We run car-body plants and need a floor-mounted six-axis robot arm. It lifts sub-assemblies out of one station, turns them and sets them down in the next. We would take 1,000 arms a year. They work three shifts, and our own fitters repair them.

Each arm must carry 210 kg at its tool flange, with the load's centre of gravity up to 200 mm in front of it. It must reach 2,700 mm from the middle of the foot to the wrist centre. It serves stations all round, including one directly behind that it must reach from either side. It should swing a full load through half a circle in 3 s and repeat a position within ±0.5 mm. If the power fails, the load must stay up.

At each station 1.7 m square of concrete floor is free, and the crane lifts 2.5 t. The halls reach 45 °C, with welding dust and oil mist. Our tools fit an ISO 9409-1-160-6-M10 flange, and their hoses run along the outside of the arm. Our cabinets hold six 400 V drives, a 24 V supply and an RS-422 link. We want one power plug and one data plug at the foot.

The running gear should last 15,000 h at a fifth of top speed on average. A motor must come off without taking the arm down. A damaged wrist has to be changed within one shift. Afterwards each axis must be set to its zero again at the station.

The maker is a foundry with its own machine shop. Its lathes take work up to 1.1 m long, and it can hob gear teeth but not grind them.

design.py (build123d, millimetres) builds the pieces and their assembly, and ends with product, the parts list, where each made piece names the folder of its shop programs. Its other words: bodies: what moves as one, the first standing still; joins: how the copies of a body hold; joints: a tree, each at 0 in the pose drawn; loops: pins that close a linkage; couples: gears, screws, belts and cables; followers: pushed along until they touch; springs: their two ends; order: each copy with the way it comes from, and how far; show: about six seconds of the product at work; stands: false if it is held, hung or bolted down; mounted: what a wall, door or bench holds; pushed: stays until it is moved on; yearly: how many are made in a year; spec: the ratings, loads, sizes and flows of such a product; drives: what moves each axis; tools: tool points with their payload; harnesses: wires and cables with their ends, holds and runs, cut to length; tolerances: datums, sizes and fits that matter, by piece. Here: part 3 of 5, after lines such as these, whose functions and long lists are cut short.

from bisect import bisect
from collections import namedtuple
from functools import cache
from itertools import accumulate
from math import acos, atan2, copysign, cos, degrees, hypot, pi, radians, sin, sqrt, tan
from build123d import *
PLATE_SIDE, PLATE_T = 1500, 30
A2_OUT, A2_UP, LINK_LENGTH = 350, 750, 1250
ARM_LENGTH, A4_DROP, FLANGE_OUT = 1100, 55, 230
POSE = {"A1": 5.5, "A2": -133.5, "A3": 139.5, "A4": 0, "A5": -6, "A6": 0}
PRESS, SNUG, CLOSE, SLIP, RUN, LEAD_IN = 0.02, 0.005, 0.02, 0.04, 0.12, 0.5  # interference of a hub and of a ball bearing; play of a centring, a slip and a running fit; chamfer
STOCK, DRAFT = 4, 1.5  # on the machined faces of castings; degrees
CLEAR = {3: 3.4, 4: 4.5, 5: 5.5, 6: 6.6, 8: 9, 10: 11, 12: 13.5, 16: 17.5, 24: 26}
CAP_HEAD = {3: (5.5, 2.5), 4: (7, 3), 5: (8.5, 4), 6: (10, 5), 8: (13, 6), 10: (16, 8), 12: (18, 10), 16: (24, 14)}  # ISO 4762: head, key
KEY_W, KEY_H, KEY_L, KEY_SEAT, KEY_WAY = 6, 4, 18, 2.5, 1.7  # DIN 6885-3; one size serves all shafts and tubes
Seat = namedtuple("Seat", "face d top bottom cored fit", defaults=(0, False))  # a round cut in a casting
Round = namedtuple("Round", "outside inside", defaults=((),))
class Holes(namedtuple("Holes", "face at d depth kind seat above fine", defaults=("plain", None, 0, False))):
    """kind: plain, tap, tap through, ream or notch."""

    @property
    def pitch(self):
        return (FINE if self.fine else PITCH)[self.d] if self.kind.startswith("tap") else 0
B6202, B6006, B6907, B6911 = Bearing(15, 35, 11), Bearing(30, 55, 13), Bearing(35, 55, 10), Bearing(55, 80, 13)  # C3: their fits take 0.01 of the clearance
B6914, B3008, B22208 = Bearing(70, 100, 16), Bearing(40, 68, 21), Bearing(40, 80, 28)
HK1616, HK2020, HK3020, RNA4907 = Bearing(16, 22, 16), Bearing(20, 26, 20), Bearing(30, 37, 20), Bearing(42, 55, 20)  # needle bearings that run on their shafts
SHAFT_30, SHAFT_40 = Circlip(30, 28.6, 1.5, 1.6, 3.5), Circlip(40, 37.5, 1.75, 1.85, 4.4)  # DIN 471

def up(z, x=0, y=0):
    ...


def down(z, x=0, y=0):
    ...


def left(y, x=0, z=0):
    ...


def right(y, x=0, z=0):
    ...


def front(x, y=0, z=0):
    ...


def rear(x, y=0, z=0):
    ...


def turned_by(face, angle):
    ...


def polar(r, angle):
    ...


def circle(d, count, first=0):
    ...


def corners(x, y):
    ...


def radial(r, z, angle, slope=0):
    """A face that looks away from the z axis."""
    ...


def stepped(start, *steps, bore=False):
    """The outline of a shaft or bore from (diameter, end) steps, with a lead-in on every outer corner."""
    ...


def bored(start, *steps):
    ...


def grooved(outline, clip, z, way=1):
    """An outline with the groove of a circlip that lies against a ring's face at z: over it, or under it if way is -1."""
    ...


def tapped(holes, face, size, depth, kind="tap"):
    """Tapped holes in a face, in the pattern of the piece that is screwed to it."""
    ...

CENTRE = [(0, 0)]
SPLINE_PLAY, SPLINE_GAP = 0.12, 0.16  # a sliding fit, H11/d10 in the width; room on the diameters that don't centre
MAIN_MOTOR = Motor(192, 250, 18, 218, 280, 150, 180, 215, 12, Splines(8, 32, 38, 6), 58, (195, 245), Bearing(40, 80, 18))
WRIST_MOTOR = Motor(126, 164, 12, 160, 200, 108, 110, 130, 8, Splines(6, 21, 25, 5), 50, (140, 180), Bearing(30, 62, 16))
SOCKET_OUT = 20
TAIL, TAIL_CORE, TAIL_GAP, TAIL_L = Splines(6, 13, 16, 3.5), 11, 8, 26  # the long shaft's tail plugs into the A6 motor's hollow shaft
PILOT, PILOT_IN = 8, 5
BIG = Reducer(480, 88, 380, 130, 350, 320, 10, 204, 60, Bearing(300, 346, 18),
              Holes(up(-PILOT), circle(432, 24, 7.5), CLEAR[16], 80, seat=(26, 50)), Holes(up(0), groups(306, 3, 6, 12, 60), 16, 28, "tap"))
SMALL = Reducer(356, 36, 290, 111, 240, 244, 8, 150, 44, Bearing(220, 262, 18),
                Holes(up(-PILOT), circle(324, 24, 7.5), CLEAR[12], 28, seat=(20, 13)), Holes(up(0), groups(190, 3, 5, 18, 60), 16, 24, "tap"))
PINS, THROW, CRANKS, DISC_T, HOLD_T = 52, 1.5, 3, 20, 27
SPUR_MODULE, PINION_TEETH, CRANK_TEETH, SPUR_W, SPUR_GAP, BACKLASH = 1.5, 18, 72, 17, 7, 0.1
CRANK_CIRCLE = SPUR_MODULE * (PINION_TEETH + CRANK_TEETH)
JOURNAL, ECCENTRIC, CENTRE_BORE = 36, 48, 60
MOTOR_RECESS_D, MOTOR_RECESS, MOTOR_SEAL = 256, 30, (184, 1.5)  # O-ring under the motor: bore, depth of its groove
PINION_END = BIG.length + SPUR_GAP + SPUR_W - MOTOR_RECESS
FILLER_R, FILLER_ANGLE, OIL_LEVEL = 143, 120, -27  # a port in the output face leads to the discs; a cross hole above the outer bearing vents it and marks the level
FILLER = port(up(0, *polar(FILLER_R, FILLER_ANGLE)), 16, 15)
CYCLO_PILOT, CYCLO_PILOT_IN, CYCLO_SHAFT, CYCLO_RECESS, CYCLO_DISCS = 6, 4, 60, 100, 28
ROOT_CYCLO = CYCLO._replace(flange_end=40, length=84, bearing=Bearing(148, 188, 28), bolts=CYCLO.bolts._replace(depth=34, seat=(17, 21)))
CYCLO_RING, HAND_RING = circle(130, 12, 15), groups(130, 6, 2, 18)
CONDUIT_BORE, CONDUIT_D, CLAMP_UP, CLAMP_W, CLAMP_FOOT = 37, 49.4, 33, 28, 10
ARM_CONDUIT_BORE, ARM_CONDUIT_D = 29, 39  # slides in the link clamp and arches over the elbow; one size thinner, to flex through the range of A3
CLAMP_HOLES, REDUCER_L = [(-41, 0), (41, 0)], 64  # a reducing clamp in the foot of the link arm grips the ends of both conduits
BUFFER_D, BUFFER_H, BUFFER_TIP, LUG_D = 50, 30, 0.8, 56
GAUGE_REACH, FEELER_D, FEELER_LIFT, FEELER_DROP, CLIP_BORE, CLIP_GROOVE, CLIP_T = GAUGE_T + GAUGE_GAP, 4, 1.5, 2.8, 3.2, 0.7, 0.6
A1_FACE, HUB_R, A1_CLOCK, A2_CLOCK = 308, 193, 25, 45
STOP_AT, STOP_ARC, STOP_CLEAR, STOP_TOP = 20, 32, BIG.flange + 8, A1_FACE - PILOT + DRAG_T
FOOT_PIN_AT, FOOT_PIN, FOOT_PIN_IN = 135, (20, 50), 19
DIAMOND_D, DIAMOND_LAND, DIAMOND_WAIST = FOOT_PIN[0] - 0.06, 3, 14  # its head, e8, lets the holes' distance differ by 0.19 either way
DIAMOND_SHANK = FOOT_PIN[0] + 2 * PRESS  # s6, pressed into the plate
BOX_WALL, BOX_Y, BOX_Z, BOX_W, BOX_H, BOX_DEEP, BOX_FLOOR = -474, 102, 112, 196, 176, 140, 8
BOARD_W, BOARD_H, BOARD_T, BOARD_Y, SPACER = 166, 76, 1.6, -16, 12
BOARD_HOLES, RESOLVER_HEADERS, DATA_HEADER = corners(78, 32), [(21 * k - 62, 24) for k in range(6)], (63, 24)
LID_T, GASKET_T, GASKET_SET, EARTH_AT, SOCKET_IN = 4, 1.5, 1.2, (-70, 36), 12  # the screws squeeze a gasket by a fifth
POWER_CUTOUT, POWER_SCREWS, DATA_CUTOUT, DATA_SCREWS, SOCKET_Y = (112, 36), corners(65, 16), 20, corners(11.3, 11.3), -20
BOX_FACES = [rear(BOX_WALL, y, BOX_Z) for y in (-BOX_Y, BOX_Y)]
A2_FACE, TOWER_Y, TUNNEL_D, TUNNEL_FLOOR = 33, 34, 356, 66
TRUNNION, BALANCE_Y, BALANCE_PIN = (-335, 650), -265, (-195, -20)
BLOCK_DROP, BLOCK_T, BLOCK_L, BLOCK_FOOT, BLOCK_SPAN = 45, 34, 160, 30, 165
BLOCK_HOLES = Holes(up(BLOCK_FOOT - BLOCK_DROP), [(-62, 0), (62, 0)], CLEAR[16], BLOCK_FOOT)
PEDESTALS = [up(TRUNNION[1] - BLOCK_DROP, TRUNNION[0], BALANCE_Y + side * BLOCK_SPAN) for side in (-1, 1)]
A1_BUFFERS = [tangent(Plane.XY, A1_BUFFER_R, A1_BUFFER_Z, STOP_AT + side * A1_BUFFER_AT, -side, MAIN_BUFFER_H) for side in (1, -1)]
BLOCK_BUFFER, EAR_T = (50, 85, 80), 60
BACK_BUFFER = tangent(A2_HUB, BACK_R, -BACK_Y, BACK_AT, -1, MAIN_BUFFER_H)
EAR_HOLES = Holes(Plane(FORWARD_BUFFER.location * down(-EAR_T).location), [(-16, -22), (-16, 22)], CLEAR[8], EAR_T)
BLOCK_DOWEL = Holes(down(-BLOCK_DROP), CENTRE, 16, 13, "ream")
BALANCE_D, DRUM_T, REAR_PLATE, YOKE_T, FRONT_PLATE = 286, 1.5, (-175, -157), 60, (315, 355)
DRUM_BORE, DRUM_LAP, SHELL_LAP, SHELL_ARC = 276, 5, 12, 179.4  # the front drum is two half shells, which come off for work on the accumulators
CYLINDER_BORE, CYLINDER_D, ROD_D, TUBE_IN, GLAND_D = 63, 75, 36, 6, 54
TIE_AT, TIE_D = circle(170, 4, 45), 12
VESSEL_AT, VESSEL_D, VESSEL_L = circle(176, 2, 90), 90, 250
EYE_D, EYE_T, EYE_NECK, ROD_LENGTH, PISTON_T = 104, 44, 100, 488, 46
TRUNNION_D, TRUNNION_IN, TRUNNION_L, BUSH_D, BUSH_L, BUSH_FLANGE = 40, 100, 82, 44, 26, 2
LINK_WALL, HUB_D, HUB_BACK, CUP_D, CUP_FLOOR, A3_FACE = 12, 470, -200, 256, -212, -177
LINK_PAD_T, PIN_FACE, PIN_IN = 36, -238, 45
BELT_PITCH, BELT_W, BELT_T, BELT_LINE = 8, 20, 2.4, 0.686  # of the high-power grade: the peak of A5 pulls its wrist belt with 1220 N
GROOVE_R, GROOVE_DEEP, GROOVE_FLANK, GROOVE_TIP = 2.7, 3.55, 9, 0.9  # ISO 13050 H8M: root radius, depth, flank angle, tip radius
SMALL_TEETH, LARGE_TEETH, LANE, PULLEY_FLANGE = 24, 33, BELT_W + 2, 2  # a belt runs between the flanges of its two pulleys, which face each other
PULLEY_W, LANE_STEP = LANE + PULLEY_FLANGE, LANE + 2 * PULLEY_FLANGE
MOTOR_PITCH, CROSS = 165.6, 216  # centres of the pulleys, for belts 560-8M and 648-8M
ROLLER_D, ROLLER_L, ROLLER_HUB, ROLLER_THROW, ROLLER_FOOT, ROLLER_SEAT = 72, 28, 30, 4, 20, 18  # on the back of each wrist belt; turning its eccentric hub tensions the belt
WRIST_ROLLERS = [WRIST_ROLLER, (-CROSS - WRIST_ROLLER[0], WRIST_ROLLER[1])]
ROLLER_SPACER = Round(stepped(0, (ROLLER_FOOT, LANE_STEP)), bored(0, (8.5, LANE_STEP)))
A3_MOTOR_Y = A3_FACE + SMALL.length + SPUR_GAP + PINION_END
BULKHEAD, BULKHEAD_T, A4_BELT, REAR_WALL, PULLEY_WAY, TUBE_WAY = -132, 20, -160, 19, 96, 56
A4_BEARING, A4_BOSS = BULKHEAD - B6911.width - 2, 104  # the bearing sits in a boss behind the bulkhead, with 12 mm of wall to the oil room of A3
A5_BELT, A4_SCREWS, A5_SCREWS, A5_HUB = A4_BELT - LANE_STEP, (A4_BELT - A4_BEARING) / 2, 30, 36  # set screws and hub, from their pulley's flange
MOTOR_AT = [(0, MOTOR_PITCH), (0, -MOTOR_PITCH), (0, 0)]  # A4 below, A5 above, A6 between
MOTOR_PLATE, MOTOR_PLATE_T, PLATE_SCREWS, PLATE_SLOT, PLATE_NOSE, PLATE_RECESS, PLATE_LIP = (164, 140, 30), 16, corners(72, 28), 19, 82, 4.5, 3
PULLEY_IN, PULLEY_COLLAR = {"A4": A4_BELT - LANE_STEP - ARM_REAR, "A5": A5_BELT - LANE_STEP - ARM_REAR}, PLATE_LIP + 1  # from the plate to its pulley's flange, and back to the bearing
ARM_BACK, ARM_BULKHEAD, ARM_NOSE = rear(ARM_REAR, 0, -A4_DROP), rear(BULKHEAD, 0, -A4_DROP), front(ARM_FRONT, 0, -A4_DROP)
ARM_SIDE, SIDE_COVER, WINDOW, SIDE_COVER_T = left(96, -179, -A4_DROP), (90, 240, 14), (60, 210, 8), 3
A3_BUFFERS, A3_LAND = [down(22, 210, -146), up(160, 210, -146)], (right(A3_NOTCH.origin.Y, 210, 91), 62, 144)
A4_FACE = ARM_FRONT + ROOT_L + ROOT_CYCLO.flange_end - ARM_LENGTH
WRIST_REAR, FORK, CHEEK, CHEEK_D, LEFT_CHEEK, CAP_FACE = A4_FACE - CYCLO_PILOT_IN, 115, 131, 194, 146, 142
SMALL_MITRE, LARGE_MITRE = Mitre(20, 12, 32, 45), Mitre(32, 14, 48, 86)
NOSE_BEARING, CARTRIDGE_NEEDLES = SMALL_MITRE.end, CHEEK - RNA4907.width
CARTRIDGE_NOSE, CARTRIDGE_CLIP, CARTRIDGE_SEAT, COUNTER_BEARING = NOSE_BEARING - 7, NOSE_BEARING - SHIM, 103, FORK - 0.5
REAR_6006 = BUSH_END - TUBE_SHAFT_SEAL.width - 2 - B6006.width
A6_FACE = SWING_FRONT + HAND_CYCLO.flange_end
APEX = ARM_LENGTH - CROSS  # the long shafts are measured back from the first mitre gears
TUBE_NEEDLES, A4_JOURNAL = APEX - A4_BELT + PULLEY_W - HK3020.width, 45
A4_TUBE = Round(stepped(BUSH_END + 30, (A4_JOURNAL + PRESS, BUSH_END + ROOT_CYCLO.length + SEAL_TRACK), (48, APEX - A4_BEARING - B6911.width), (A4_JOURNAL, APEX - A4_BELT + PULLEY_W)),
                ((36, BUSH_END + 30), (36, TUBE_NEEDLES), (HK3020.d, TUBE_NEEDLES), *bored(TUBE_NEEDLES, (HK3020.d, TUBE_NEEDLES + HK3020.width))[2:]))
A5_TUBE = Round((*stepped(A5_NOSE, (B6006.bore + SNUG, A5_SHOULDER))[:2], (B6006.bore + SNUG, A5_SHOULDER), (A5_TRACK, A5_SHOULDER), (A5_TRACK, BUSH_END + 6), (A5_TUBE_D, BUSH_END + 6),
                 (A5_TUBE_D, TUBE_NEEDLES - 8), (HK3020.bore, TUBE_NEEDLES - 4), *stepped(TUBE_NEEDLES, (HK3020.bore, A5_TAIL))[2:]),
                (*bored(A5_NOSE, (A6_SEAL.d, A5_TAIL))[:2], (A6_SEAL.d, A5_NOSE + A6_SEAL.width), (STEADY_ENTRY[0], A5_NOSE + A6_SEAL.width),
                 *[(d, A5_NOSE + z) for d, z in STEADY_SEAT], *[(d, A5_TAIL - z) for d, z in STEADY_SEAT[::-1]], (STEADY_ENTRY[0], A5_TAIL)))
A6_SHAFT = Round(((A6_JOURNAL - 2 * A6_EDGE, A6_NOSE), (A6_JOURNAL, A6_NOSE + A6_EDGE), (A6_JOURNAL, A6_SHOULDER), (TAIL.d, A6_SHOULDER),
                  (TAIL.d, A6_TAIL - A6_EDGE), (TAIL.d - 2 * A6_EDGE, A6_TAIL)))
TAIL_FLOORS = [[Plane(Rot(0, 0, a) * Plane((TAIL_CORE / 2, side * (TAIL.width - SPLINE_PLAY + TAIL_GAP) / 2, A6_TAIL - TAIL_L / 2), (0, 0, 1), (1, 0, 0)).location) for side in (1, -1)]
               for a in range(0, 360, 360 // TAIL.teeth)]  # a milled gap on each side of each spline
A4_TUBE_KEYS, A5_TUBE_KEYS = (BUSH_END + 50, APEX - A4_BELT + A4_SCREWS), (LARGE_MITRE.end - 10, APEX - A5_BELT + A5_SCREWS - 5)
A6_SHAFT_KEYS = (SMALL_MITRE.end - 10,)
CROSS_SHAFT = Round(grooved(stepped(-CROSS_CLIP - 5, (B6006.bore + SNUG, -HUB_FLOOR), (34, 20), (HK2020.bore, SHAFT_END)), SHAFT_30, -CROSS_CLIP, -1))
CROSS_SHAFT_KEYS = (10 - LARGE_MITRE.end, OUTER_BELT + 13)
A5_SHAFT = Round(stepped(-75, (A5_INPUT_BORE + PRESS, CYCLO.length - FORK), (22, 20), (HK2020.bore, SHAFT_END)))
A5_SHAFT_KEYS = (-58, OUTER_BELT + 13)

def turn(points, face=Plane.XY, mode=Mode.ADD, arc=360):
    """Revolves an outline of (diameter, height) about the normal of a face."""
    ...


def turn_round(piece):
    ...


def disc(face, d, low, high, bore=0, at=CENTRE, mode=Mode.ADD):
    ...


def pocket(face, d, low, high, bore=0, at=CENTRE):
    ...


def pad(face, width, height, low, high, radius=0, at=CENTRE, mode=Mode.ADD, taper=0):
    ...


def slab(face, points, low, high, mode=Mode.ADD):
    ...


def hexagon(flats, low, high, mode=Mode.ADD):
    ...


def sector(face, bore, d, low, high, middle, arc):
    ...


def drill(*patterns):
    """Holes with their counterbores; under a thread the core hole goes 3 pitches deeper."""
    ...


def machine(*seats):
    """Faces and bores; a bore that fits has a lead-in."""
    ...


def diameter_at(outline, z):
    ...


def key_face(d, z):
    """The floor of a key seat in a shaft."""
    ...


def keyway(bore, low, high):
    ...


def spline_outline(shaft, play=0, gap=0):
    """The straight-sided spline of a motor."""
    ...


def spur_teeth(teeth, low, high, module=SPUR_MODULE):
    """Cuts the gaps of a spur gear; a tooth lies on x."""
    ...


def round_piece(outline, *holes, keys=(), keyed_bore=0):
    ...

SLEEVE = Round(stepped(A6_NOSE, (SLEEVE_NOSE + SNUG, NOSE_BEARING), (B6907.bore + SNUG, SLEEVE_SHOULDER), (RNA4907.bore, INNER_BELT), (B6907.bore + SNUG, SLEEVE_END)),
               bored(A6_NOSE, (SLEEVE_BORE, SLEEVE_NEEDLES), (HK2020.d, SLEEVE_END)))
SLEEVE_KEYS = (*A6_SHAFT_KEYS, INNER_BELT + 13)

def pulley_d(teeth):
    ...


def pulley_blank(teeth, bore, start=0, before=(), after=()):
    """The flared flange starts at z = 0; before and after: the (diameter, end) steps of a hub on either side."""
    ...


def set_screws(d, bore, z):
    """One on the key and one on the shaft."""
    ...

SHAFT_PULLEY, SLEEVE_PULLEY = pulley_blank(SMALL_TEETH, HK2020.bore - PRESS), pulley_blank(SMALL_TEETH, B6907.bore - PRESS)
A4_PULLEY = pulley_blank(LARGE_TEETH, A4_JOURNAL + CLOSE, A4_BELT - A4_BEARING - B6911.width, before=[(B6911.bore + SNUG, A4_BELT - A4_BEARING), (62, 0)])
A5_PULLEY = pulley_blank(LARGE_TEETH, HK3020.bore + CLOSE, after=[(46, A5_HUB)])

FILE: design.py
A4_PULLEY_HOLES, A5_PULLEY_HOLES = set_screws(62, A4_JOURNAL, A4_SCREWS), set_screws(46, HK3020.bore, A5_SCREWS)


def motor_pulley_blank(axis):
    """Its hub runs in the plate's bearing, and reaches back to 2 mm from the motor's spigot."""
    blank = pulley_blank(SMALL_TEETH, WRIST_MOTOR.shaft.root, 6 - MOTOR_PLATE_T - PULLEY_IN[axis], before=[(B3008.bore + 2 * SNUG, -PULLEY_COLLAR), (47, 0)])
    return Round(grooved(blank.outside, SHAFT_40, -PULLEY_COLLAR - B3008.width, -1), blank.inside)


def groove_side(teeth):
    """One side of a groove that lies on x: its floor, both ends of its flank, and where its rounded tip meets the rim."""
    r, along = pulley_d(teeth) / 2, Vector(polar(1, GROOVE_FLANK))
    aside = Vector(-along.Y, along.X)
    foot = Vector(r - GROOVE_DEEP + GROOVE_R, 0) + aside * GROOVE_R
    start = foot + aside * GROOVE_TIP
    flank = along * (sqrt((r - GROOVE_TIP) ** 2 - start.dot(aside) ** 2) - start.dot(along))
    return [(r - GROOVE_DEEP, 0), *((p.X, p.Y) for p in (foot, foot + flank, (start + flank).normalized() * (r + 0.01)))]


def pulley(teeth, blank, *holes, splined=False):
    (floor, *one), ends = groove_side(teeth), (blank.outside[0][1], blank.outside[-1][1])
    other = [(x, -y) for x, y in one]
    with BuildSketch(up(PULLEY_FLANGE)) as groove:
        with BuildLine():
            ThreePointArc(one[0], floor, other[0])
            for (foot, top, rim), side in ((one, 1), (other, -1)):
                Line(foot, top)
                RadiusArc(top, rim, -side * GROOVE_TIP)
            Polyline(one[2], (floor[0] + 2 * GROOVE_DEEP, 0), other[2])
        make_face()
    with BuildPart() as wheel:
        add(round_piece(blank, *holes))
        if splined:
            slab(Plane.XY, spline_outline(WRIST_MOTOR.shaft), *ends, Mode.SUBTRACT)
        else:
            keyway(round(blank.inside[1][0]), *ends)
        tool = extrude(groove.sketch, LANE, dir=(0, 0, 1), mode=Mode.PRIVATE)
        with PolarLocations(0, teeth):
            add(tool, mode=Mode.SUBTRACT)
    return wheel.part


def make_shaft_pulley():
    return pulley(SMALL_TEETH, SHAFT_PULLEY)


def make_sleeve_pulley():
    return pulley(SMALL_TEETH, SLEEVE_PULLEY)


def make_a4_pulley():
    return pulley(LARGE_TEETH, A4_PULLEY, *A4_PULLEY_HOLES)


def make_a5_pulley():
    return pulley(LARGE_TEETH, A5_PULLEY, *A5_PULLEY_HOLES)


def make_a4_motor_pulley():
    return pulley(SMALL_TEETH, motor_pulley_blank("A4"), splined=True)


def make_a5_motor_pulley():
    return pulley(SMALL_TEETH, motor_pulley_blank("A5"), splined=True)


def make_roller_spacer():
    return round_piece(ROLLER_SPACER)


def make_a4_tube():
    return round_piece(A4_TUBE, keys=A4_TUBE_KEYS)


def make_a5_tube():
    return round_piece(A5_TUBE, keys=A5_TUBE_KEYS)


def make_a6_shaft():
    with BuildPart() as shaft:
        add(round_piece(A6_SHAFT, keys=A6_SHAFT_KEYS))
        for floor in sum(TAIL_FLOORS, []):
            with BuildSketch(floor):
                SlotOverall(TAIL_L + TAIL_GAP, TAIL_GAP)
            extrude(amount=TAIL_GAP, mode=Mode.SUBTRACT)
    return shaft.part


def make_cross_shaft():
    return round_piece(CROSS_SHAFT, keys=CROSS_SHAFT_KEYS)


def make_a5_shaft():
    return round_piece(A5_SHAFT, keys=A5_SHAFT_KEYS)


# ================================================================ counterbalance
TIE_CLEAR = CLEAR[TIE_D]
REAR_PLATE_ROUND = Round(stepped(REAR_PLATE[0], (BALANCE_D, REAR_PLATE[1] - DRUM_LAP), (DRUM_BORE - 0.4, REAR_PLATE[1])),
                         bored(REAR_PLATE[0], (16, REAR_PLATE[1] - TUBE_IN), (CYLINDER_D + 0.1, REAR_PLATE[1])))
REAR_PLATE_HOLES = [Holes(up(REAR_PLATE[1]), TIE_AT, TIE_CLEAR, REAR_PLATE[1] - REAR_PLATE[0])]
DRUMS = {"front": (YOKE_T / 2 - DRUM_LAP, FRONT_PLATE[0] + SHELL_LAP), "rear": (REAR_PLATE[1] - DRUM_LAP, DRUM_LAP - YOKE_T / 2)}
SHELL_SCREWS, SHELL_ROWS, YOKE_RIM = (-75, 75), (DRUMS["front"][0] + SHELL_LAP / 2, DRUMS["front"][1] - SHELL_LAP / 2), DRUMS["front"][0] + SHELL_LAP
SHELL_HOLES = [Holes(radial(DRUM_BORE / 2 + DRUM_T, z, a), CENTRE, CLEAR[6], 2 * DRUM_T) for z in SHELL_ROWS for a in SHELL_SCREWS]
SHELL_TAPS = [[Holes(radial(DRUM_BORE / 2, z, a + half), CENTRE, 6, 12, "tap") for half in (90, 270) for a in SHELL_SCREWS] for z in SHELL_ROWS]
YOKE_ROUND = Round(stepped(-YOKE_T / 2, (DRUM_BORE - 0.4, DRUM_LAP - YOKE_T / 2), (BALANCE_D + 6, YOKE_T / 2 - DRUM_LAP), (DRUM_BORE, YOKE_RIM)),
                   bored(-YOKE_T / 2, (CYLINDER_D + 1, YOKE_T / 2), (236, YOKE_RIM)))
YOKE_HOLES = [Holes(up(YOKE_T / 2), TIE_AT, TIE_CLEAR, YOKE_T), *SHELL_TAPS[0]]
YOKE_FLAT = BALANCE_D / 2 + 1
YOKE_SEATS = [seat for face in (front(YOKE_FLAT), rear(-YOKE_FLAT)) for seat in (Seat(face, 80, 3, 0), Seat(face, TRUNNION_D, 0, TRUNNION_IN - YOKE_FLAT, 0, True))]
FRONT_PLATE_ROUND = Round(stepped(FRONT_PLATE[0], (DRUM_BORE, DRUMS["front"][1]), (BALANCE_D, FRONT_PLATE[1])),
                          bored(FRONT_PLATE[0], (CYLINDER_D + 0.1, FRONT_PLATE[0] + TUBE_IN), (66, FRONT_PLATE[1] - 14), (GLAND_D, FRONT_PLATE[1])))
OIL_WAYS = [radial(BALANCE_D / 2, FRONT_PLATE[0] + 19, a) for a in (90, 270)]
# Ports to ISO 9974-1 in the turned faces, each with a bonded seal: two accumulators, filling valve, gauge
PORTS = [Holes(face, CENTRE, size, 13, "tap", fine=True) for face, size in (*[(down(FRONT_PLATE[0], *at), 18) for at in VESSEL_AT], *zip([up(FRONT_PLATE[1], *at) for at in VESSEL_AT], (16, 12)))]
BONDED_SEAL, BONDED_T = {12: 19, 16: 24, 18: 26}, 1.5
FRONT_PLATE_HOLES = [Holes(up(FRONT_PLATE[1]), TIE_AT, TIE_D, FRONT_PLATE[1] - FRONT_PLATE[0], "tap through"), *[Holes(face, CENTRE, 9, 114) for face in OIL_WAYS],
                     *[Holes(face, CENTRE, 10, 11, "tap", fine=True) for face in OIL_WAYS], *PORTS, Holes(up(FRONT_PLATE[1]), VESSEL_AT, 8, 26), *SHELL_TAPS[1]]
CUSHION_AT, CUSHION_D, CUSHION_L, STRAP_W, STRAP_T = 120, 87, 30, 12, 0.8  # a strap draws the accumulators' free ends against a rubber ring on the cylinder
TUBE_ENDS = (REAR_PLATE[1] - TUBE_IN, FRONT_PLATE[0] + TUBE_IN)
TUBE_SEAL, PISTON_SEAL, GUIDE_RING, ROD_SEAL, WIPER = (71.6, 2.4), (55, 6), (60, 9.7), (44, 6.3), (44, 4)  # groove diameter, width
CYLINDER_ROUND = Round(stepped(TUBE_ENDS[0], (CYLINDER_D, TUBE_ENDS[1] - TUBE_SEAL[1]), (TUBE_SEAL[0], TUBE_ENDS[1])),
                       ((CYLINDER_BORE, TUBE_ENDS[0]), (CYLINDER_BORE, TUBE_ENDS[1] - 3), (CYLINDER_BORE + 2, TUBE_ENDS[1])))
GLAND_AT, GLAND_SEAL, SPIGOT_SEAL = FRONT_PLATE[1] - 14, (51, 6), (25, -ROD_LENGTH - 5)  # O-ring grooves: diameter, middle
ROD_SEAL_AT, WIPER_AT, GLAND_END, GLAND_BORE = 17, 27, 34, ROD_D + 2 * SLIP  # closed grooves to ISO 5597 and ISO 6195; the guide lies on the oil side
GLAND = Round(stepped(-5, (60, 0), (GLAND_D + 2 * PRESS, GLAND_SEAL[1] - 1.5), (GLAND_SEAL[0], GLAND_SEAL[1] + 1.5), (GLAND_D + 2 * PRESS, 14), (GLAND_D - 0.5, GLAND_END)),
              (*bored(-5, (GLAND_BORE, GLAND_END))[:2],
               *[p for z, (d, width) in ((ROD_SEAL_AT, ROD_SEAL), (WIPER_AT, WIPER)) for p in ((GLAND_BORE, z), (d, z), (d, z + width), (GLAND_BORE, z + width))][:-1],
               (41, WIPER_AT + WIPER[1]), (41, GLAND_END)))
ROD_THREAD, ROD_RELIEF, ROD_TIP, ROD_SPIGOT, SPIGOT_L = 24, 19.5, 36, 28, 10
ROD = Round(stepped(-ROD_LENGTH - PISTON_T, (ROD_THREAD, -ROD_LENGTH - SPIGOT_L - 6), (ROD_RELIEF, -ROD_LENGTH - SPIGOT_L), (ROD_SPIGOT - 2 * SLIP, SPIGOT_SEAL[1] - 1.5),
                    (SPIGOT_SEAL[0], SPIGOT_SEAL[1] + 1.5), (ROD_SPIGOT - 2 * SLIP, -ROD_LENGTH), (ROD_D - SLIP, 0))[:-2]
            + ((ROD_D - SLIP, -6), (31.6, 0), (ROD_RELIEF, 0), *stepped(0, (ROD_RELIEF, 6), (ROD_THREAD, ROD_TIP))[2:]))  # a cone of 20 degrees leads the rod into its seals
PISTON_D, PISTON_GROOVE, GUIDE_GROOVE = CYLINDER_BORE - 0.4, -32, -17
PISTON = Round(stepped(-PISTON_T, (PISTON_D, PISTON_GROOVE), (PISTON_SEAL[0], PISTON_GROOVE + PISTON_SEAL[1]), (PISTON_D, GUIDE_GROOVE), (GUIDE_RING[0], GUIDE_GROOVE + GUIDE_RING[1]), (PISTON_D, 0)),
               ((ROD_THREAD, -PISTON_T), (ROD_THREAD, -SPIGOT_L - 1), (ROD_SPIGOT, -SPIGOT_L - 1), (ROD_SPIGOT, -1.5), (ROD_SPIGOT + 1, 0)))
PISTON_THREAD = Holes(up(-SPIGOT_L - 1), CENTRE, ROD_THREAD, PISTON_T - SPIGOT_L - 1, "tap through")
EYE_OUTLINE = [(-EYE_NECK, -24), (-58, -24, 12), (-40, -EYE_D / 2, 30), (EYE_D / 2, -EYE_D / 2, EYE_D / 2 - 1), (EYE_D / 2, EYE_D / 2, EYE_D / 2 - 1), (-40, EYE_D / 2, 30), (-58, 24, 12), (-EYE_NECK, 24)]
EYE_SEATS = [Seat(up(EYE_T / 2), B22208.d - 2 * PRESS, 0, -(EYE_T + B22208.width) / 2, 66, True), Seat(up(-B22208.width / 2), 72, 0, (B22208.width - EYE_T) / 2, 64)]
EYE_HOLE = Holes(rear(-EYE_NECK), CENTRE, ROD_THREAD, ROD_TIP + 5, "tap")
PIN_HEAD = PIN_FACE - BALANCE_Y + B22208.width / 2

EYE_PIN = Round(stepped(1 - PIN_IN, (B22208.bore - SLIP, PIN_HEAD - B22208.width - 1), (B22208.bore + SNUG, PIN_HEAD), (52, PIN_HEAD + 12), (84, PIN_HEAD + 20)), bored(1 - PIN_IN, (CLEAR[12], PIN_HEAD + 8), (20, PIN_HEAD + 20)))
EYE_SPACER = Round(stepped(0, (52, PIN_HEAD - B22208.width)), bored(0, (B22208.bore + 0.2, PIN_HEAD - B22208.width)))
BUSH_AT = BLOCK_SPAN - BLOCK_T / 2 - TRUNNION_IN
TRUNNION_PIN = Round(stepped(0.5, (TRUNNION_D + 4 * PRESS, YOKE_FLAT - TRUNNION_IN), (53, BUSH_AT - BUSH_FLANGE - 0.2), (TRUNNION_D - SLIP, TRUNNION_L)))
BLOCK_OUTLINE = [(-BLOCK_L / 2, -BLOCK_DROP), (BLOCK_L / 2, -BLOCK_DROP), (BLOCK_L / 2, BLOCK_FOOT - BLOCK_DROP, 3), (38, BLOCK_FOOT - BLOCK_DROP, 11), (38, 38, 37),
                 (-38, 38, 37), (-38, BLOCK_FOOT - BLOCK_DROP, 11), (-BLOCK_L / 2, BLOCK_FOOT - BLOCK_DROP, 3)]
BLOCK_SEAT = Seat(right(-BLOCK_T / 2), BUSH_D, 0, -BLOCK_T, BUSH_D - 2 * STOCK, True)


def make_rear_plate():
    return round_piece(REAR_PLATE_ROUND, *REAR_PLATE_HOLES)


def make_front_plate():
    return round_piece(FRONT_PLATE_ROUND, *FRONT_PLATE_HOLES)


def make_yoke():
    with BuildPart() as yoke:
        turn_round(YOKE_ROUND)
        machine(*YOKE_SEATS)
        drill(*YOKE_HOLES)
    return yoke.part


def make_cylinder_tube():
    return round_piece(CYLINDER_ROUND)


def make_rod_gland():
    return round_piece(GLAND)


def make_piston_rod():
    return round_piece(ROD)


def make_piston():
    return round_piece(PISTON)


def make_rod_eye():
    with BuildPart() as eye:
        slab(Plane.XY, EYE_OUTLINE, -EYE_T / 2, EYE_T / 2)
        machine(*EYE_SEATS)
        drill(EYE_HOLE)
    return eye.part


def make_eye_pin():
    return round_piece(EYE_PIN)


def make_eye_spacer():
    return round_piece(EYE_SPACER)


def make_trunnion_pin():
    return round_piece(TRUNNION_PIN)


def make_trunnion_bush():
    return round_piece(Round(stepped(-BUSH_FLANGE, (53, 0), (BUSH_D + 2 * PRESS, BUSH_L - BUSH_FLANGE)), bored(-BUSH_FLANGE, (TRUNNION_D, BUSH_L - BUSH_FLANGE))))


def make_trunnion_block():
    with BuildPart() as block:
        slab(right(0), BLOCK_OUTLINE, -BLOCK_T / 2, BLOCK_T / 2)
        machine(BLOCK_SEAT)
        drill(BLOCK_HOLES, BLOCK_DOWEL)
    return block.part


def ring(bore, d, width):
    with BuildPart() as piece:
        disc(Plane.XY, d, 0, width, bore)
    return piece.part


def make_front_drum():
    with BuildPart() as shell:
        sector(Plane.XY, DRUM_BORE, DRUM_BORE + 2 * DRUM_T, DRUMS["front"][0] + LEAD_IN, DRUMS["front"][1] - LEAD_IN, 0, SHELL_ARC)
        drill(*SHELL_HOLES)
    return shell.part


def make_rear_drum():
    return ring(DRUM_BORE, DRUM_BORE + 2 * DRUM_T, DRUMS["rear"][1] - DRUMS["rear"][0])


def make_converter_board():
    with BuildPart() as board:
        pad(Plane.XY, BOARD_W, BOARD_H, 0, BOARD_T)
        pocket(Plane.XY, 3.2, 0, BOARD_T, at=BOARD_HOLES)
    return board.part


# ================================================================ bought parts
def cap_screw(size, length):
    """ISO 4762."""
    head, key = CAP_HEAD[size]
    with BuildPart() as screw:
        turn([(0, -length), (size - 1, -length), (size, 0.5 - length), (size, 0), (head, 0), (head, 0.9 * size), (head - 0.2 * size, size), (0, size)])
        hexagon(key, 0.45 * size, size, Mode.SUBTRACT)
    return screw.part


def button_screw(length):
    """ISO 7380, M6."""
    with BuildPart() as screw:
        turn([(0, -length), (5, -length), (6, 0.5 - length), (6, 0), (10.5, 0), (10.5, 0.5), (9.5, 1.3), (7.4, 2.4), (4.4, 3.3), (0, 3.3)])
        hexagon(4, 1.3, 3.3, Mode.SUBTRACT)
    return screw.part


def hex_bolt(size, length):
    """ISO 4017, M16 and M24."""
    flats, head = 1.5 * size, 0.625 * size
    with BuildPart() as bolt:
        disc(Plane.XY, size, -length, 0)
        hexagon(flats, 0, head)
        turn([(flats, head), (flats + 8, head), (flats + 8, head - 3)], mode=Mode.SUBTRACT)
    return bolt.part


def nut(size, flats, height):
    with BuildPart() as piece:
        hexagon(flats, 0, height)
        pocket(Plane.XY, size, 0, height)
    return piece.part


def stud(size, length):
    with BuildPart() as piece:
        disc(Plane.XY, size, -length, 0)
    return piece.part


def dowel(d, length):
    return round_piece(Round(((0.8 * d, 0), (d, d / 10), (d, length - d / 10), (0.8 * d, length))))


def make_diamond_pin():
    """A round shank, and a head that bears only on two lands across y."""
    (d, length), land, waist = FOOT_PIN, DIAMOND_LAND / 2, DIAMOND_WAIST / 2
    reach = sqrt(DIAMOND_D ** 2 / 4 - land ** 2)
    with BuildPart() as pin:
        turn_round(Round(((0.8 * d, 0), (DIAMOND_SHANK, d / 10), (DIAMOND_SHANK, FOOT_PIN_IN), (DIAMOND_D, FOOT_PIN_IN), (DIAMOND_D, length - d / 5), (0.8 * d, length))))
        for angle in (0, 180):
            slab(turned_by(Plane.XY, angle), [(waist, 0), (land, reach), (land, d), (d, 0), (land, -d), (land, -reach)], FOOT_PIN_IN, length, Mode.SUBTRACT)
    return pin.part


def make_key():
    with BuildPart() as key:
        with BuildSketch():
            SlotOverall(KEY_L, KEY_W)
        extrude(amount=KEY_H)
    return key.part


def race(bearing):
    return round(bearing.bore + 0.32 * (bearing.d - bearing.bore), 1)


def raceway(bearing, play=0):
    d, w = race(bearing) + play, bearing.width
    return (d, 0.3 * w), (d - 0.2 * w, w / 2, w / 4), (d, 0.7 * w)


def inner_ring(bearing):
    return round_piece(Round(((race(bearing), 0), *raceway(bearing), (race(bearing), bearing.width)), bored(0, (bearing.bore, bearing.width))))


def outer_ring(bearing):
    """With the balls, cage and seals that it holds."""
    lip, land, w = race(bearing) + 0.1, bearing.d + bearing.bore - race(bearing), bearing.width
    return round_piece(Round(stepped(0, (bearing.d, w)), ((land, 0), (land, 0.3), (lip, 0.3), *raceway(bearing, 0.1), (lip, w - 0.3), (land, w - 0.3), (land, w))))


def needle_bearing(bearing, oversize=2 * PRESS):
    """A drawn cup is oversize until it is pressed in; a ground ring is not."""
    return round_piece(Round(stepped(0, (bearing.d + oversize, bearing.width)), bored(0, (bearing.bore + SLIP, bearing.width))))


def lip_seal(bore, d, width):
    return round_piece(Round(((d, 0), (d, width)), ((d - 3, 0), (d - 3, width - 2), (bore + 4, width - 2), (bore + 3, 1), (bore, 1), (bore, 2), (bore + 1.5, width))))


def shaft_seal(seal):
    """Its open side, at z = 0, faces the oil."""
    return lip_seal(seal.shaft - 0.6, seal.d, seal.width)


def circlip(clip):
    with BuildPart() as piece:  # without its eyes
        add(ring(*sorted((clip.groove, clip.groove + copysign(2 * clip.rim, clip.d - clip.groove))), clip.t))
        slab(Plane.XY, [(0, 0), polar(clip.d, -12), polar(clip.d, 12)], 0, clip.t, Mode.SUBTRACT)
    return piece.part


def make_wiper():
    (d, width), lip = WIPER, GLAND_END - WIPER_AT
    return round_piece(Round(((d, 0), (d, width), (40.5, width), (ROD_D + 1, lip)), ((ROD_D + 2, 0), (ROD_D + 2, width - 1), (ROD_D - 0.7, lip))))


def o_ring(bore, cord):
    with BuildPart() as piece:
        Torus((bore + cord) / 2, cord / 2)
    return piece.part


def wrap(wheels):
    """The outline of a band that runs counter-clockwise round wheels (x, y, radius); a negative radius lies on its back."""
    spans = []
    for (x, y, r), (u, v, q) in zip(wheels, wheels[1:] + wheels[:1]):
        out = Vector(*polar(1, degrees(atan2(v - y, u - x) - acos((r - q) / hypot(u - x, v - y)))))
        spans.append((Vector(x, y) + out * r, Vector(u, v) + out * q))
    with BuildSketch() as outline:
        with BuildLine():
            for (start, end), (onward, _) in zip(spans, spans[1:] + spans[:1]):
                Line(start, end)
                TangentArc(end, onward, tangent=end - start)
        make_face()
    return outline.sketch


def belt(large, small, centres, *rollers):
    """The first pulley is at the origin, the second at x = -centres; the lane starts at z = 0."""
    wheels = [(0, 0, pulley_d(large) / 2 + 0.02), (-centres, 0, pulley_d(small) / 2 + 0.02), *[(x - ROLLER_THROW, y, -ROLLER_D / 2 - BELT_T - 0.02) for x, y in rollers]]
    with BuildPart() as band:  # the belt's back without its teeth
        extrude(Pos(0, 0, (LANE - BELT_W) / 2) * wrap([(x, y, r + BELT_T) for x, y, r in wheels]), BELT_W, dir=(0, 0, 1))
        extrude(wrap(wheels), LANE, dir=(0, 0, 1), mode=Mode.SUBTRACT)
    return band.part


def make_roller_hub():
    with BuildPart() as hub:
        disc(Plane.XY, ROLLER_FOOT, 0, 1.5)
        turn([(0, 1.5), (34, 1.5), (34, 2.9), (ROLLER_HUB, 2.9), (ROLLER_HUB, ROLLER_L - 0.9), (34, ROLLER_L - 0.9), (34, ROLLER_L), (0, ROLLER_L)], up(0, -ROLLER_THROW))
        drill(Holes(up(ROLLER_L), CENTRE, 8.4, ROLLER_L, seat=(14, ROLLER_L - ROLLER_SEAT)))
        slab(up(0, -12), circle(5 / cos(pi / 6), 6), ROLLER_SEAT, ROLLER_L, Mode.SUBTRACT)
    return hub.part


def buffer(d, height, size, length):
    return round_piece(Round(((size, -length), (size, 0), (d, 0), (d, height / 4), (0.92 * d, 0.85 * height), (BUFFER_TIP * d, height))))


BLOCK_BUFFER_TAPS = tapped(EAR_HOLES, down(0), 8, 12)


def make_block_buffer():
    with BuildPart() as block:
        pad(Plane.XY, *BLOCK_BUFFER[:2], 0, BLOCK_BUFFER[2], 5)
        drill(BLOCK_BUFFER_TAPS)
    return block.part


def grub(size, length, key):
    """A screw plug or set screw."""
    with BuildPart() as plug:
        turn_round(Round(stepped(-length, (size, 0))))
        hexagon(key, -0.4 * length, 0, Mode.SUBTRACT)
    return plug.part


def make_feeler_clip():
    with BuildPart() as clip:
        disc(Plane.XY, 7, 0, CLIP_T, CLIP_BORE)
        slab(Plane.XY, [(0, -1.35), (1, -1.35), (4, -2), (4, 2), (1, 1.35), (0, 1.35)], 0, CLIP_T, Mode.SUBTRACT)
    return clip.part


def make_vessel_strap():
    with BuildPart() as strap:
        for grow, mode in ((2 * STRAP_T, Mode.ADD), (0, Mode.SUBTRACT)):
            with BuildSketch():
                SlotCenterToCenter(2 * VESSEL_AT[0][1], VESSEL_D + grow, rotation=90)
            extrude(amount=STRAP_W, mode=mode)
        pad(front(VESSEL_D / 2, 0, STRAP_W / 2), 24, STRAP_W, 0, 10)
    return strap.part


def make_breather():
    with BuildPart() as breather:
        disc(Plane.XY, 16, -9, 9)
        hexagon(19, 0, 6)
        pocket(Plane.XY, 10, -9, 6)
    return breather.part


def clamp(bore, hole):
    with BuildPart() as piece:  # drawn shut, without its hinge
        pad(Plane.XY, 100, CLAMP_W, 0, CLAMP_FOOT, 6)
        slab(right(0), [(-31, 0), (31, 0), (31, CLAMP_UP + bore / 2 + 6, 30), (-31, CLAMP_UP + bore / 2 + 6, 30)], -CLAMP_W / 2, CLAMP_W / 2)
        turn([(0, -15), (bore + 8, -15), (bore, -8), (bore, 8), (bore + 8, 15), (0, 15)], right(0, 0, CLAMP_UP), Mode.SUBTRACT)
        pocket(Plane.XY, hole, 0, CLAMP_FOOT, at=CLAMP_HOLES)
    return piece.part


def make_reducing_clamp():
    """The thicker conduit comes in along +y; a rib in each half catches its corrugations, which are not drawn."""
    half, axis = REDUCER_L / 2, left(0, 0, CLAMP_UP)
    with BuildPart() as piece:
        add(clamp(ARM_CONDUIT_D, 6))
        disc(axis, CONDUIT_D + 11, -half, half)
        turn([(0, -half), (ARM_CONDUIT_D + 5, -half), (ARM_CONDUIT_D, 4 - half), (ARM_CONDUIT_D, -2), (CONDUIT_D, -2), (CONDUIT_D, half - 4), (CONDUIT_D + 5, half), (0, half)], axis, Mode.SUBTRACT)
    return piece.part


def make_power_socket():
    with BuildPart() as socket:
        pad(Plane.XY, 142, 46, 0, 4, 4)
        pad(Plane.XY, 120, 43, 4, 29, 5)
        pad(Plane.XY, 112, 35, 14, 29, 3, mode=Mode.SUBTRACT)
        pad(Plane.XY, POWER_CUTOUT[0] - 2, POWER_CUTOUT[1] - 2, -SOCKET_IN, 0, 3)
        pocket(Plane.XY, CLEAR[4], 0, 4, at=POWER_SCREWS)
    return socket.part


def make_data_socket():
    with BuildPart() as socket:
        pad(Plane.XY, 28, 28, 0, 4, 2.5)
        disc(Plane.XY, DATA_CUTOUT - 0.4, -SOCKET_IN, 0)
        disc(Plane.XY, 23, 4, 22)
        pocket(Plane.XY, 19, 8, 22)
        pocket(Plane.XY, 3.2, 0, 4, at=DATA_SCREWS)
    return socket.part


def make_board_spacer():
    with BuildPart() as spacer:
        hexagon(5.5, 0, SPACER)
        disc(Plane.XY, 3, -6, 0)
        pocket(Plane.XY, 3, SPACER - 7, SPACER)
    return spacer.part


def make_accumulator():
    with BuildPart() as vessel:
        disc(Plane.XY, VESSEL_D, 22, VESSEL_L - 14)
        fillet(vessel.edges().filter_by(GeomType.CIRCLE), 30)
        hexagon(27, 0, 24)
        disc(Plane.XY, 18, -12, VESSEL_L)
        pocket(Plane.XY, 8, -12, 30)
    return vessel.part


def make_pressure_gauge():
    return round_piece(Round(stepped(-12, (12, 0), (22, 8), (50, 30)), ((0, -12), (0, 28), (44, 28), (44, 30))))


def make_filling_valve():
    with BuildPart() as valve:
        disc(Plane.XY, 16, -12, 22)
        hexagon(24, 0, 9)
    return valve.part


# ---------------------------------------------------------------- servo motors: flange at z = 0, sockets toward x
SHAFT_TAP = Holes(down(-MAIN_MOTOR.shaft_length), CENTRE, 8, 18, "tap")
MotorInside = namedtuple("MotorInside", "bore gap pack brake resolver")


def motor_inside(m):
    return MotorInside(round(0.8 * m.side), round(0.5 * m.side), (m.flange + 18, round(0.68 * m.body)), (round(0.8 * m.body), m.body), (m.length - 22, m.length - 6))


def motor_housing(m):
    notch, b = m.bolts / sqrt(8) - CAP_HEAD[m.screw][0] / 2 - 4, m.bearing
    with BuildPart() as housing:
        pad(Plane.XY, m.side, m.side, 0, m.body)
        disc(Plane.XY, m.corner, 0, m.body, mode=Mode.INTERSECT)
        pad(Plane.XY, 80, 80, m.flange, m.body, 12, corners(notch + 40, notch + 40), Mode.SUBTRACT)
        for z in (m.flange + 14, motor_inside(m).brake[0] - 4):
            for size, at in (((2, m.side), circle(m.side, 2)), ((m.side, 2), circle(m.side, 2, 90))):
                pad(Plane.XY, *size, z, z + 1.5, at=at, mode=Mode.SUBTRACT)
        turn([(0, -4), (m.spigot - 1, -4), (m.spigot - CLOSE, -3.5), (m.spigot - CLOSE, 0), (0, 0)])
        disc(front(0, 0, m.sockets[0]), 26, 0, m.side / 2 + SOCKET_OUT)
        turn([(0, -4), (b.bore + 18, -4), (b.bore + 18, 1), (b.bore + 0.4, 1), (b.bore + 0.4, 2), (b.d, 2), (b.d, 2 + b.width), (motor_inside(m).bore, 2 + b.width), (motor_inside(m).bore, m.body), (0, m.body)], mode=Mode.SUBTRACT)
        pocket(Plane.XY, CLEAR[m.screw], 0, m.flange, at=circle(m.bolts, 4, 45))
    return housing.part


def motor_end_shield(m):
    b, bore = m.bearing, motor_inside(m).bore
    with BuildPart() as shield:
        turn([(0, m.body), (bore + 10, m.body), (bore + 10, m.body + 5), (m.cap, m.body + 6), (m.cap, m.length - 8), (m.cap - 14, m.length), (0, m.length)])
        disc(front(0, 0, m.sockets[1]), 24, 0, m.side / 2 + SOCKET_OUT)
        pocket(Plane.XY, b.d, m.body, m.length - 4)
    return shield.part


def motor_stator(m):
    inside = motor_inside(m)
    (low, high), coil = inside.pack, inside.bore - 14
    return round_piece(Round(stepped(low - 12, (coil, low), (inside.bore, high), (coil, high + 12)), bored(low - 12, (inside.gap + 8, low), (inside.gap + 1, high), (inside.gap + 8, high + 12))))


def motor_brake(m):
    inside = motor_inside(m)
    return round_piece(Round(stepped(inside.brake[0], (inside.bore - 24, inside.brake[0] + 10), (inside.bore - 8, m.body)), bored(inside.brake[0], (m.bearing.bore + 0.4, m.body))))


def motor_resolver(m):
    low, high = motor_inside(m).resolver
    return round_piece(Round(stepped(low, (m.bearing.d, high)), bored(low, (m.bearing.bore + 0.6, high))))


def tail_socket():
    with BuildPart() as socket:
        disc(Plane.XY, TAIL.root, 0, TAIL_L)
        for angle in range(0, 180, 360 // TAIL.teeth):
            pad(turned_by(Plane.XY, angle), TAIL.d + RUN, TAIL.width, 0, TAIL_L)
    return socket.part


def motor_rotor(m, hollow=False):
    inside, journal = motor_inside(m), m.bearing.bore - SLIP
    with BuildPart() as rotor:
        turn_round(Round(stepped(0, (journal, 2.1 + m.bearing.width), (journal + 8, inside.pack[0]), (inside.gap, inside.pack[1]), (journal + 8, inside.brake[0] - 0.2), (journal, inside.resolver[1]))))
        if hollow:
            add(tail_socket(), mode=Mode.SUBTRACT)
        else:
            slab(Plane.XY, spline_outline(m.shaft, SPLINE_PLAY, SPLINE_GAP), -m.shaft_length, 0)
        if m is MAIN_MOTOR:
            disc(Plane.XY, m.shaft.root - SLIP, -m.shaft_length, 0)  # the ground root centres the pinion, H7/f7
            drill(SHAFT_TAP)
    return rotor.part


# ---------------------------------------------------------------- main reducers
DISC_AT = (HOLD_T + 3, HOLD_T + 5 + DISC_T)  # from the back face
FRONT_AT, CRANK_END = HOLD_T + 8 + 2 * DISC_T, 92
MAIN_BEARINGS, SEAL_H = (HOLD_T - BIG.bearing.width, FRONT_AT), 22
MOTOR_TAPS = Holes(up(-MOTOR_RECESS), circle(MAIN_MOTOR.bolts, 4, 45), 12, 19, "tap")


def reducer_case(r):
    back, b = -r.length, r.bearing
    with BuildPart() as case:
        turn_round(Round(stepped(back, (r.body - CLOSE, -r.flange_end - 12), (r.body - 5, -r.flange_end - 8), (r.body - CLOSE, -r.flange_end), (r.flange, -PILOT)),
                         ((b.d, back), (b.d, back + HOLD_T), (r.pin_circle, back + HOLD_T), (r.pin_circle, back + FRONT_AT), (b.d, back + FRONT_AT),
                          (b.d, back + FRONT_AT + b.width - 1), (r.carrier + SEAL_H, back + FRONT_AT + b.width - 1), (r.carrier + SEAL_H, -PILOT))))
        disc(Plane.XY, r.pin, back + HOLD_T + 1, back + FRONT_AT - 1, at=circle(r.pin_circle, PINS))
        drill(r.bolts)
    return case.part


def reducer_carrier(r):
    back, b = -r.length, r.bearing
    with BuildPart() as carrier:
        turn_round(Round(stepped(back + FRONT_AT, (b.bore, back + FRONT_AT + b.width), (race(b), back + FRONT_AT + b.width + 1), (r.carrier - SLIP, 0))))
        disc(Plane.XY, r.post, back + HOLD_T, back + FRONT_AT, at=circle(r.post_circle, CRANKS, 60))
        turn_round(Round(stepped(back, (race(b), back + HOLD_T - b.width), (b.bore, back + HOLD_T))))
        pocket(Plane.XY, CENTRE_BORE, back, 0)
        pocket(Plane.XY, JOURNAL + 0.1, back, back + CRANK_END + 0.2, at=circle(CRANK_CIRCLE, CRANKS))
        if r is BIG:
            machine(Seat(up(0), MOTOR_RECESS_D, 0, -MOTOR_RECESS), Seat(up(-MOTOR_RECESS), MAIN_MOTOR.spigot, 0, -4.5, 0, True))
            pocket(up(-MOTOR_RECESS), MOTOR_SEAL[0] + 4.7, -MOTOR_SEAL[1], 0, MOTOR_SEAL[0] - 0.7)
            drill(MOTOR_TAPS, FILLER, Holes(FILLER.face, CENTRE, 10, r.length - FRONT_AT), Holes(radial(r.carrier / 2, OIL_LEVEL, FILLER_ANGLE), CENTRE, 6, r.carrier / 2 - FILLER_R))
        else:
            disc(Plane.XY, CENTRE_BORE, -8, -2)
        drill(r.ring)
    return carrier.part


def reducer_disc(r, side):
    """A cycloidal disc with one lobe less than the case has pins; side tells the two discs apart."""
    points, big, steps = [], r.pin_circle / 2, 8
    for k in range((PINS - 1) * steps + 1):
        a = 2 * pi * k / ((PINS - 1) * steps)
        centre, normal = (Vector(big * cos(a) - side * e * cos(PINS * a), big * sin(a) - side * e * sin(PINS * a)) for e in (THROW, THROW * PINS))
        points.append(centre - normal.normalized() * (r.pin / 2 + 0.2))
    with BuildPart() as lobed:
        with BuildSketch():
            with BuildLine():
                add([Edge.make_spline(points[k:k + steps + 1]) for k in range(0, len(points) - 1, steps)])
            make_face()
        extrude(amount=DISC_T, dir=(0, 0, 1))
        pocket(Plane.XY, CENTRE_BORE, 0, DISC_T)
        pocket(Plane.XY, ECCENTRIC + 0.1, 0, DISC_T, at=circle(CRANK_CIRCLE, CRANKS))
        pocket(Plane.XY, r.post + 2 * THROW + 2, 0, DISC_T, at=circle(r.post_circle, CRANKS, 60))
    return lobed.part


@cache
def make_crankshaft():
    with BuildPart() as crank:
        disc(Plane.XY, SPUR_MODULE * (CRANK_TEETH + 2), -SPUR_GAP - SPUR_W, -SPUR_GAP)
        spur_teeth(CRANK_TEETH, -SPUR_GAP - SPUR_W, -SPUR_GAP)
        turn_round(Round(stepped(-SPUR_GAP - 1, (JOURNAL + 8, -0.2), (JOURNAL, CRANK_END))))
        for z, side in zip(DISC_AT, (1, -1)):
            turn([(0, z - 0.9), (ECCENTRIC + 4, z - 0.9), (ECCENTRIC + 4, z - 0.1), (ECCENTRIC, z - 0.1), (ECCENTRIC, z + DISC_T + 0.1),
                  (ECCENTRIC + 4, z + DISC_T + 0.1), (ECCENTRIC + 4, z + DISC_T + 0.9), (0, z + DISC_T + 0.9)], up(0, side * THROW))
    return crank.part


# ---------------------------------------------------------------- wrist reducers
A4_BOLTS = Holes(down(4 - ROOT_CYCLO.length), CYCLO_RING, CLEAR[10], ROOT_CYCLO.length - 4)
A5_TAPS, A6_TAPS = Holes(up(0), CYCLO_RING, 10, 18, "tap"), Holes(up(0), HAND_RING, 8, 18, "tap")


def cyclo_pins(c):
    return circle(c.body - 60, 12, 15)


def cyclo_plate(c):
    """The back of the carrier's front plate."""
    return -CYCLO_PILOT - c.bearing.width


def cyclo_case(c, webbed=False):
    """Open at the back to the gear room, or with a web that has oil holes."""
    web, oil_holes = [(CYCLO_SHAFT + 1, 3 - c.length)] * webbed, [Holes(down(-c.length), circle(c.body - 56, 8), 30, 3)] * webbed
    return round_piece(Round(stepped(-c.length, (c.body - 6, -c.flange_end - 24), (c.body - CLOSE, -c.flange_end), (c.flange, -CYCLO_PILOT)),
                             bored(-c.length, *web, (c.body - 20, cyclo_plate(c) - 1), (c.bearing.d, -CYCLO_PILOT))), c.bolts, *oil_holes)


def cyclo_bearing(c):
    back = cyclo_plate(c) - 1
    return round_piece(Round(stepped(back, (c.bearing.d, -CYCLO_PILOT - 1)), bored(back, (c.bearing.bore + SLIP, -CYCLO_PILOT - 1))))


def cyclo_carrier(c, holes):
    plate, seat = cyclo_plate(c), [(c.bearing.bore - SLIP, -CYCLO_PILOT - 0.9)] * (c.bearing.bore < c.carrier)
    with BuildPart() as carrier:
        turn_round(Round(stepped(plate, *seat, (c.carrier - SLIP, 0)), bored(plate, (CYCLO_SHAFT + 0.1, -5), (CYCLO_RECESS, 0))))
        disc(Plane.XY, 16, plate - CYCLO_DISCS, plate, at=cyclo_pins(c))
        disc(Plane.XY, c.body - 20.1, 4 - c.length, plate - CYCLO_DISCS, CYCLO_SHAFT + 0.1)
        drill(holes)
    return carrier.part


def cyclo_discs(c):
    plate = cyclo_plate(c)
    with BuildPart() as discs:
        disc(Plane.XY, c.body - 21, plate - CYCLO_DISCS, plate - 2, CYCLO_SHAFT + 11)
        pocket(Plane.XY, 18, plate - CYCLO_DISCS, plate, at=cyclo_pins(c))
    return discs.part


def cyclo_input(c, bore, track=0):
    back, plate = -c.length - track, cyclo_plate(c)
    outside = ((CYCLO_SHAFT - 2, back), (CYCLO_SHAFT, back + 3), *stepped(back, (CYCLO_SHAFT, plate - CYCLO_DISCS + 0.2), (CYCLO_SHAFT + 10, plate - 0.2), (CYCLO_SHAFT, -8))[2:])
    return round_piece(Round(outside, bored(back, (bore, -8))), keyed_bore=bore)


# ================================================================ places
OVER = Rot(180, 0, 0)
BASE = Pos(0, 0, PLATE_T) * Rot(0, 0, -90)
PLATE = BASE * Pos(0, 0, -PLATE_T)
COLUMN = BASE * Rot(0, 0, POSE["A1"])
LINK = COLUMN * Pos(A2_OUT, 0, A2_UP) * Rot(0, POSE["A2"] + 90, 0)
ARM = LINK * Pos(0, 0, LINK_LENGTH) * Rot(0, POSE["A3"] - 90, 0)
WRIST_ZERO = ARM * Pos(ARM_LENGTH, 0, -A4_DROP)
WRIST = WRIST_ZERO * Rot(POSE["A4"], 0, 0)
SWING = WRIST * Rot(0, POSE["A5"], 0)
HAND = SWING * Rot(POSE["A6"], 0, 0)


def on(frame, face, z=0):
    return frame * face.location * Pos(0, 0, z)


def lift(place, z):
    return place * Pos(0, 0, z)


def spots(place, points, z=0):
    return [place * Pos(x, y, z) for x, y in points]


def heads(frame, holes):
    """Where the heads of the screws bear in a pattern of holes."""
    return spots(on(frame, holes.face), holes.at, -holes.seat[1] if holes.seat else 0)


Stage = namedtuple("Stage", "size carrier case motor pinion cranks discs")


def stage(size, carrier, case, motor):
    """A main reducer's gears in mesh, for the angle at which its case stands."""
    across = Plane(carrier.inverse() * case).x_dir
    crank = PINS * degrees(atan2(across.Y, across.X))
    spin = carrier * Rot(0, 0, 180 / PINION_TEETH - crank * CRANK_TEETH / PINION_TEETH)
    pinion = lift(spin, -MOTOR_RECESS) * OVER if size is BIG else lift(spin, -size.length - SPUR_GAP - PINION_END)
    return Stage(size, carrier, case, motor, pinion, [place * Rot(0, 0, crank) for place in spots(carrier, circle(CRANK_CIRCLE, CRANKS), -size.length)],
                 [carrier * Pos(*polar(side * THROW, crank), z - size.length) for z, side in zip(DISC_AT, (1, -1))])


A1_SEAT, A2_SEAT = turned_by(up(A1_FACE), A1_CLOCK), turned_by(left(A2_FACE, A2_OUT, A2_UP), A2_CLOCK)

STAGES = [stage(BIG, on(COLUMN, A1_SEAT), on(BASE, A1_SEAT), on(COLUMN, turned_by(A1_SEAT, 90), -MOTOR_RECESS)),
          stage(BIG, on(COLUMN, A2_SEAT), on(LINK, left(A2_FACE)), on(COLUMN, turned_by(A2_SEAT, 90), -MOTOR_RECESS)),
          stage(SMALL, on(LINK, right(A3_FACE, 0, LINK_LENGTH)), on(ARM, right(A3_FACE)), on(ARM, turned_by(left(A3_MOTOR_Y), 180)))]
MAIN_MOTORS = [s.motor for s in STAGES]
MOTOR_PLATES = spots(on(ARM, ARM_BACK), MOTOR_AT[:2])
WRIST_MOTORS = [*[lift(place, MOTOR_PLATE_T) for place in MOTOR_PLATES], on(ARM, ARM_BACK)]
CYCLO_CASES = [on(WRIST_ZERO, front(A4_FACE)), on(SWING, left(FORK))]
CYCLO_CARRIERS = [on(WRIST, front(A4_FACE)), on(WRIST, left(FORK))]
HAND_CASE, HAND_CARRIER = on(SWING, front(A6_FACE)), on(HAND, front(A6_FACE))
LONG_SHAFTS = on(WRIST, rear(-CROSS))
CROSS_MITRE = on(WRIST, turned_by(left(0, -CROSS), 180 / LARGE_MITRE.teeth))
CROSS_AXLE, A5_AXLE = CROSS_MITRE * OVER, on(WRIST, right(0))
CARTRIDGES = [on(WRIST, right(0, -CROSS)), on(SWING, right(0)), on(SWING, front(0))]
SLEEVES = [place * Rot(0, 0, half * 180 / SMALL_MITRE.teeth) for place, half in zip(CARTRIDGES, (1, 1, 0))]
TUBE_AXLE, SIDE_COVER_AT = on(ARM, rear(0, 0, -A4_DROP)), on(ARM, ARM_SIDE, GASKET_SET)
KEYED = [(LONG_SHAFTS, A4_TUBE, A4_TUBE_KEYS), (LONG_SHAFTS, A5_TUBE, A5_TUBE_KEYS), (LONG_SHAFTS, A6_SHAFT, A6_SHAFT_KEYS),
         (CROSS_AXLE, CROSS_SHAFT, CROSS_SHAFT_KEYS), (A5_AXLE, A5_SHAFT, A5_SHAFT_KEYS), *[(place, SLEEVE, SLEEVE_KEYS) for place in SLEEVES]]
KEYS = [on(place, key_face(diameter_at(shaft.outside, z), z)) for place, shaft, keys in KEYED for z in keys]
TUBE_PULLEYS = [lift(LONG_SHAFTS, APEX - x) for x in (A4_BELT, A5_BELT)]
SET_SCREWS = [on(place, radial(bore / 2 + proud, z, a), 6) for place, bore, z in zip(TUBE_PULLEYS, (A4_JOURNAL, HK3020.bore), (A4_SCREWS, A5_SCREWS)) for a, proud in ((0, KEY_H - KEY_SEAT), (90, 0))]
MOTOR_PULLEYS = [lift(place, -z) * OVER for place, z in zip(MOTOR_PLATES, PULLEY_IN.values())]
AT_3008 = [lift(place, PULLEY_COLLAR - z) for place, z in zip(MOTOR_PLATES, PULLEY_IN.values())]
AT_6202 = lift(LONG_SHAFTS, SMALL_MITRE.end)
AT_6006 = [lift(LONG_SHAFTS, LARGE_MITRE.end), lift(LONG_SHAFTS, REAR_6006), lift(CROSS_MITRE, LARGE_MITRE.end)]
AT_6907 = [lift(place, NOSE_BEARING) for place in CARTRIDGES]
AT_6911, AT_6914 = lift(TUBE_AXLE, -A4_BEARING - B6911.width), lift(A5_AXLE, COUNTER_BEARING)

EYE_AT = (COLUMN.inverse() * LINK * Pos(BALANCE_PIN[0], BALANCE_Y, BALANCE_PIN[1])).position
PULL = EYE_AT - Vector(TRUNNION[0], BALANCE_Y, TRUNNION[1])
BALANCE = on(COLUMN, Plane(EYE_AT - PULL, (0, 1, 0), PULL))
ROD_END, EYE = lift(BALANCE, PULL.length - EYE_NECK), on(COLUMN, Plane(EYE_AT, PULL, (0, -1, 0)))
PIN = on(LINK, right(PIN_FACE, *BALANCE_PIN))
BLOCKS = [on(COLUMN, face, BLOCK_DROP) for face in PEDESTALS]
TRUNNIONS = [on(BALANCE, rear(-TRUNNION_IN)), on(BALANCE, front(TRUNNION_IN))]
VESSEL_PORTS, SHELLS = [on(BALANCE, h.face) for h in PORTS], [BALANCE * Rot(0, 0, a) for a in (90, 270)]
SHELL_HEADS = [on(BALANCE, h.face, DRUM_T) for row in SHELL_TAPS for h in row]
BUFFERS, MAIN_BUFFERS = [on(ARM, face) for face in A3_BUFFERS], [on(COLUMN, face) for face in (*A1_BUFFERS, BACK_BUFFER)]
BOXES = [on(BASE, face) for face in BOX_FACES]
LIDS = [lift(box, BOX_DEEP + GASKET_SET) for box in BOXES]
SOCKETS = [lid * Pos(0, SOCKET_Y, LID_T) for lid in LIDS]
BOARD = BOXES[1] * Pos(0, BOARD_Y, BOX_FLOOR + SPACER)
STOP_LEVEL = on(BASE, turned_by(up(A1_FACE - PILOT), STOP_AT))
ROLLERS = [A5_AXLE * Pos(*at, CHEEK + z) * Rot(0, 0, a) for at, z, a in zip(WRIST_ROLLERS, (LANE_STEP, 0), (0, 180))]
RIMS = [place * Pos(-ROLLER_THROW, 0, 3) for place in ROLLERS]
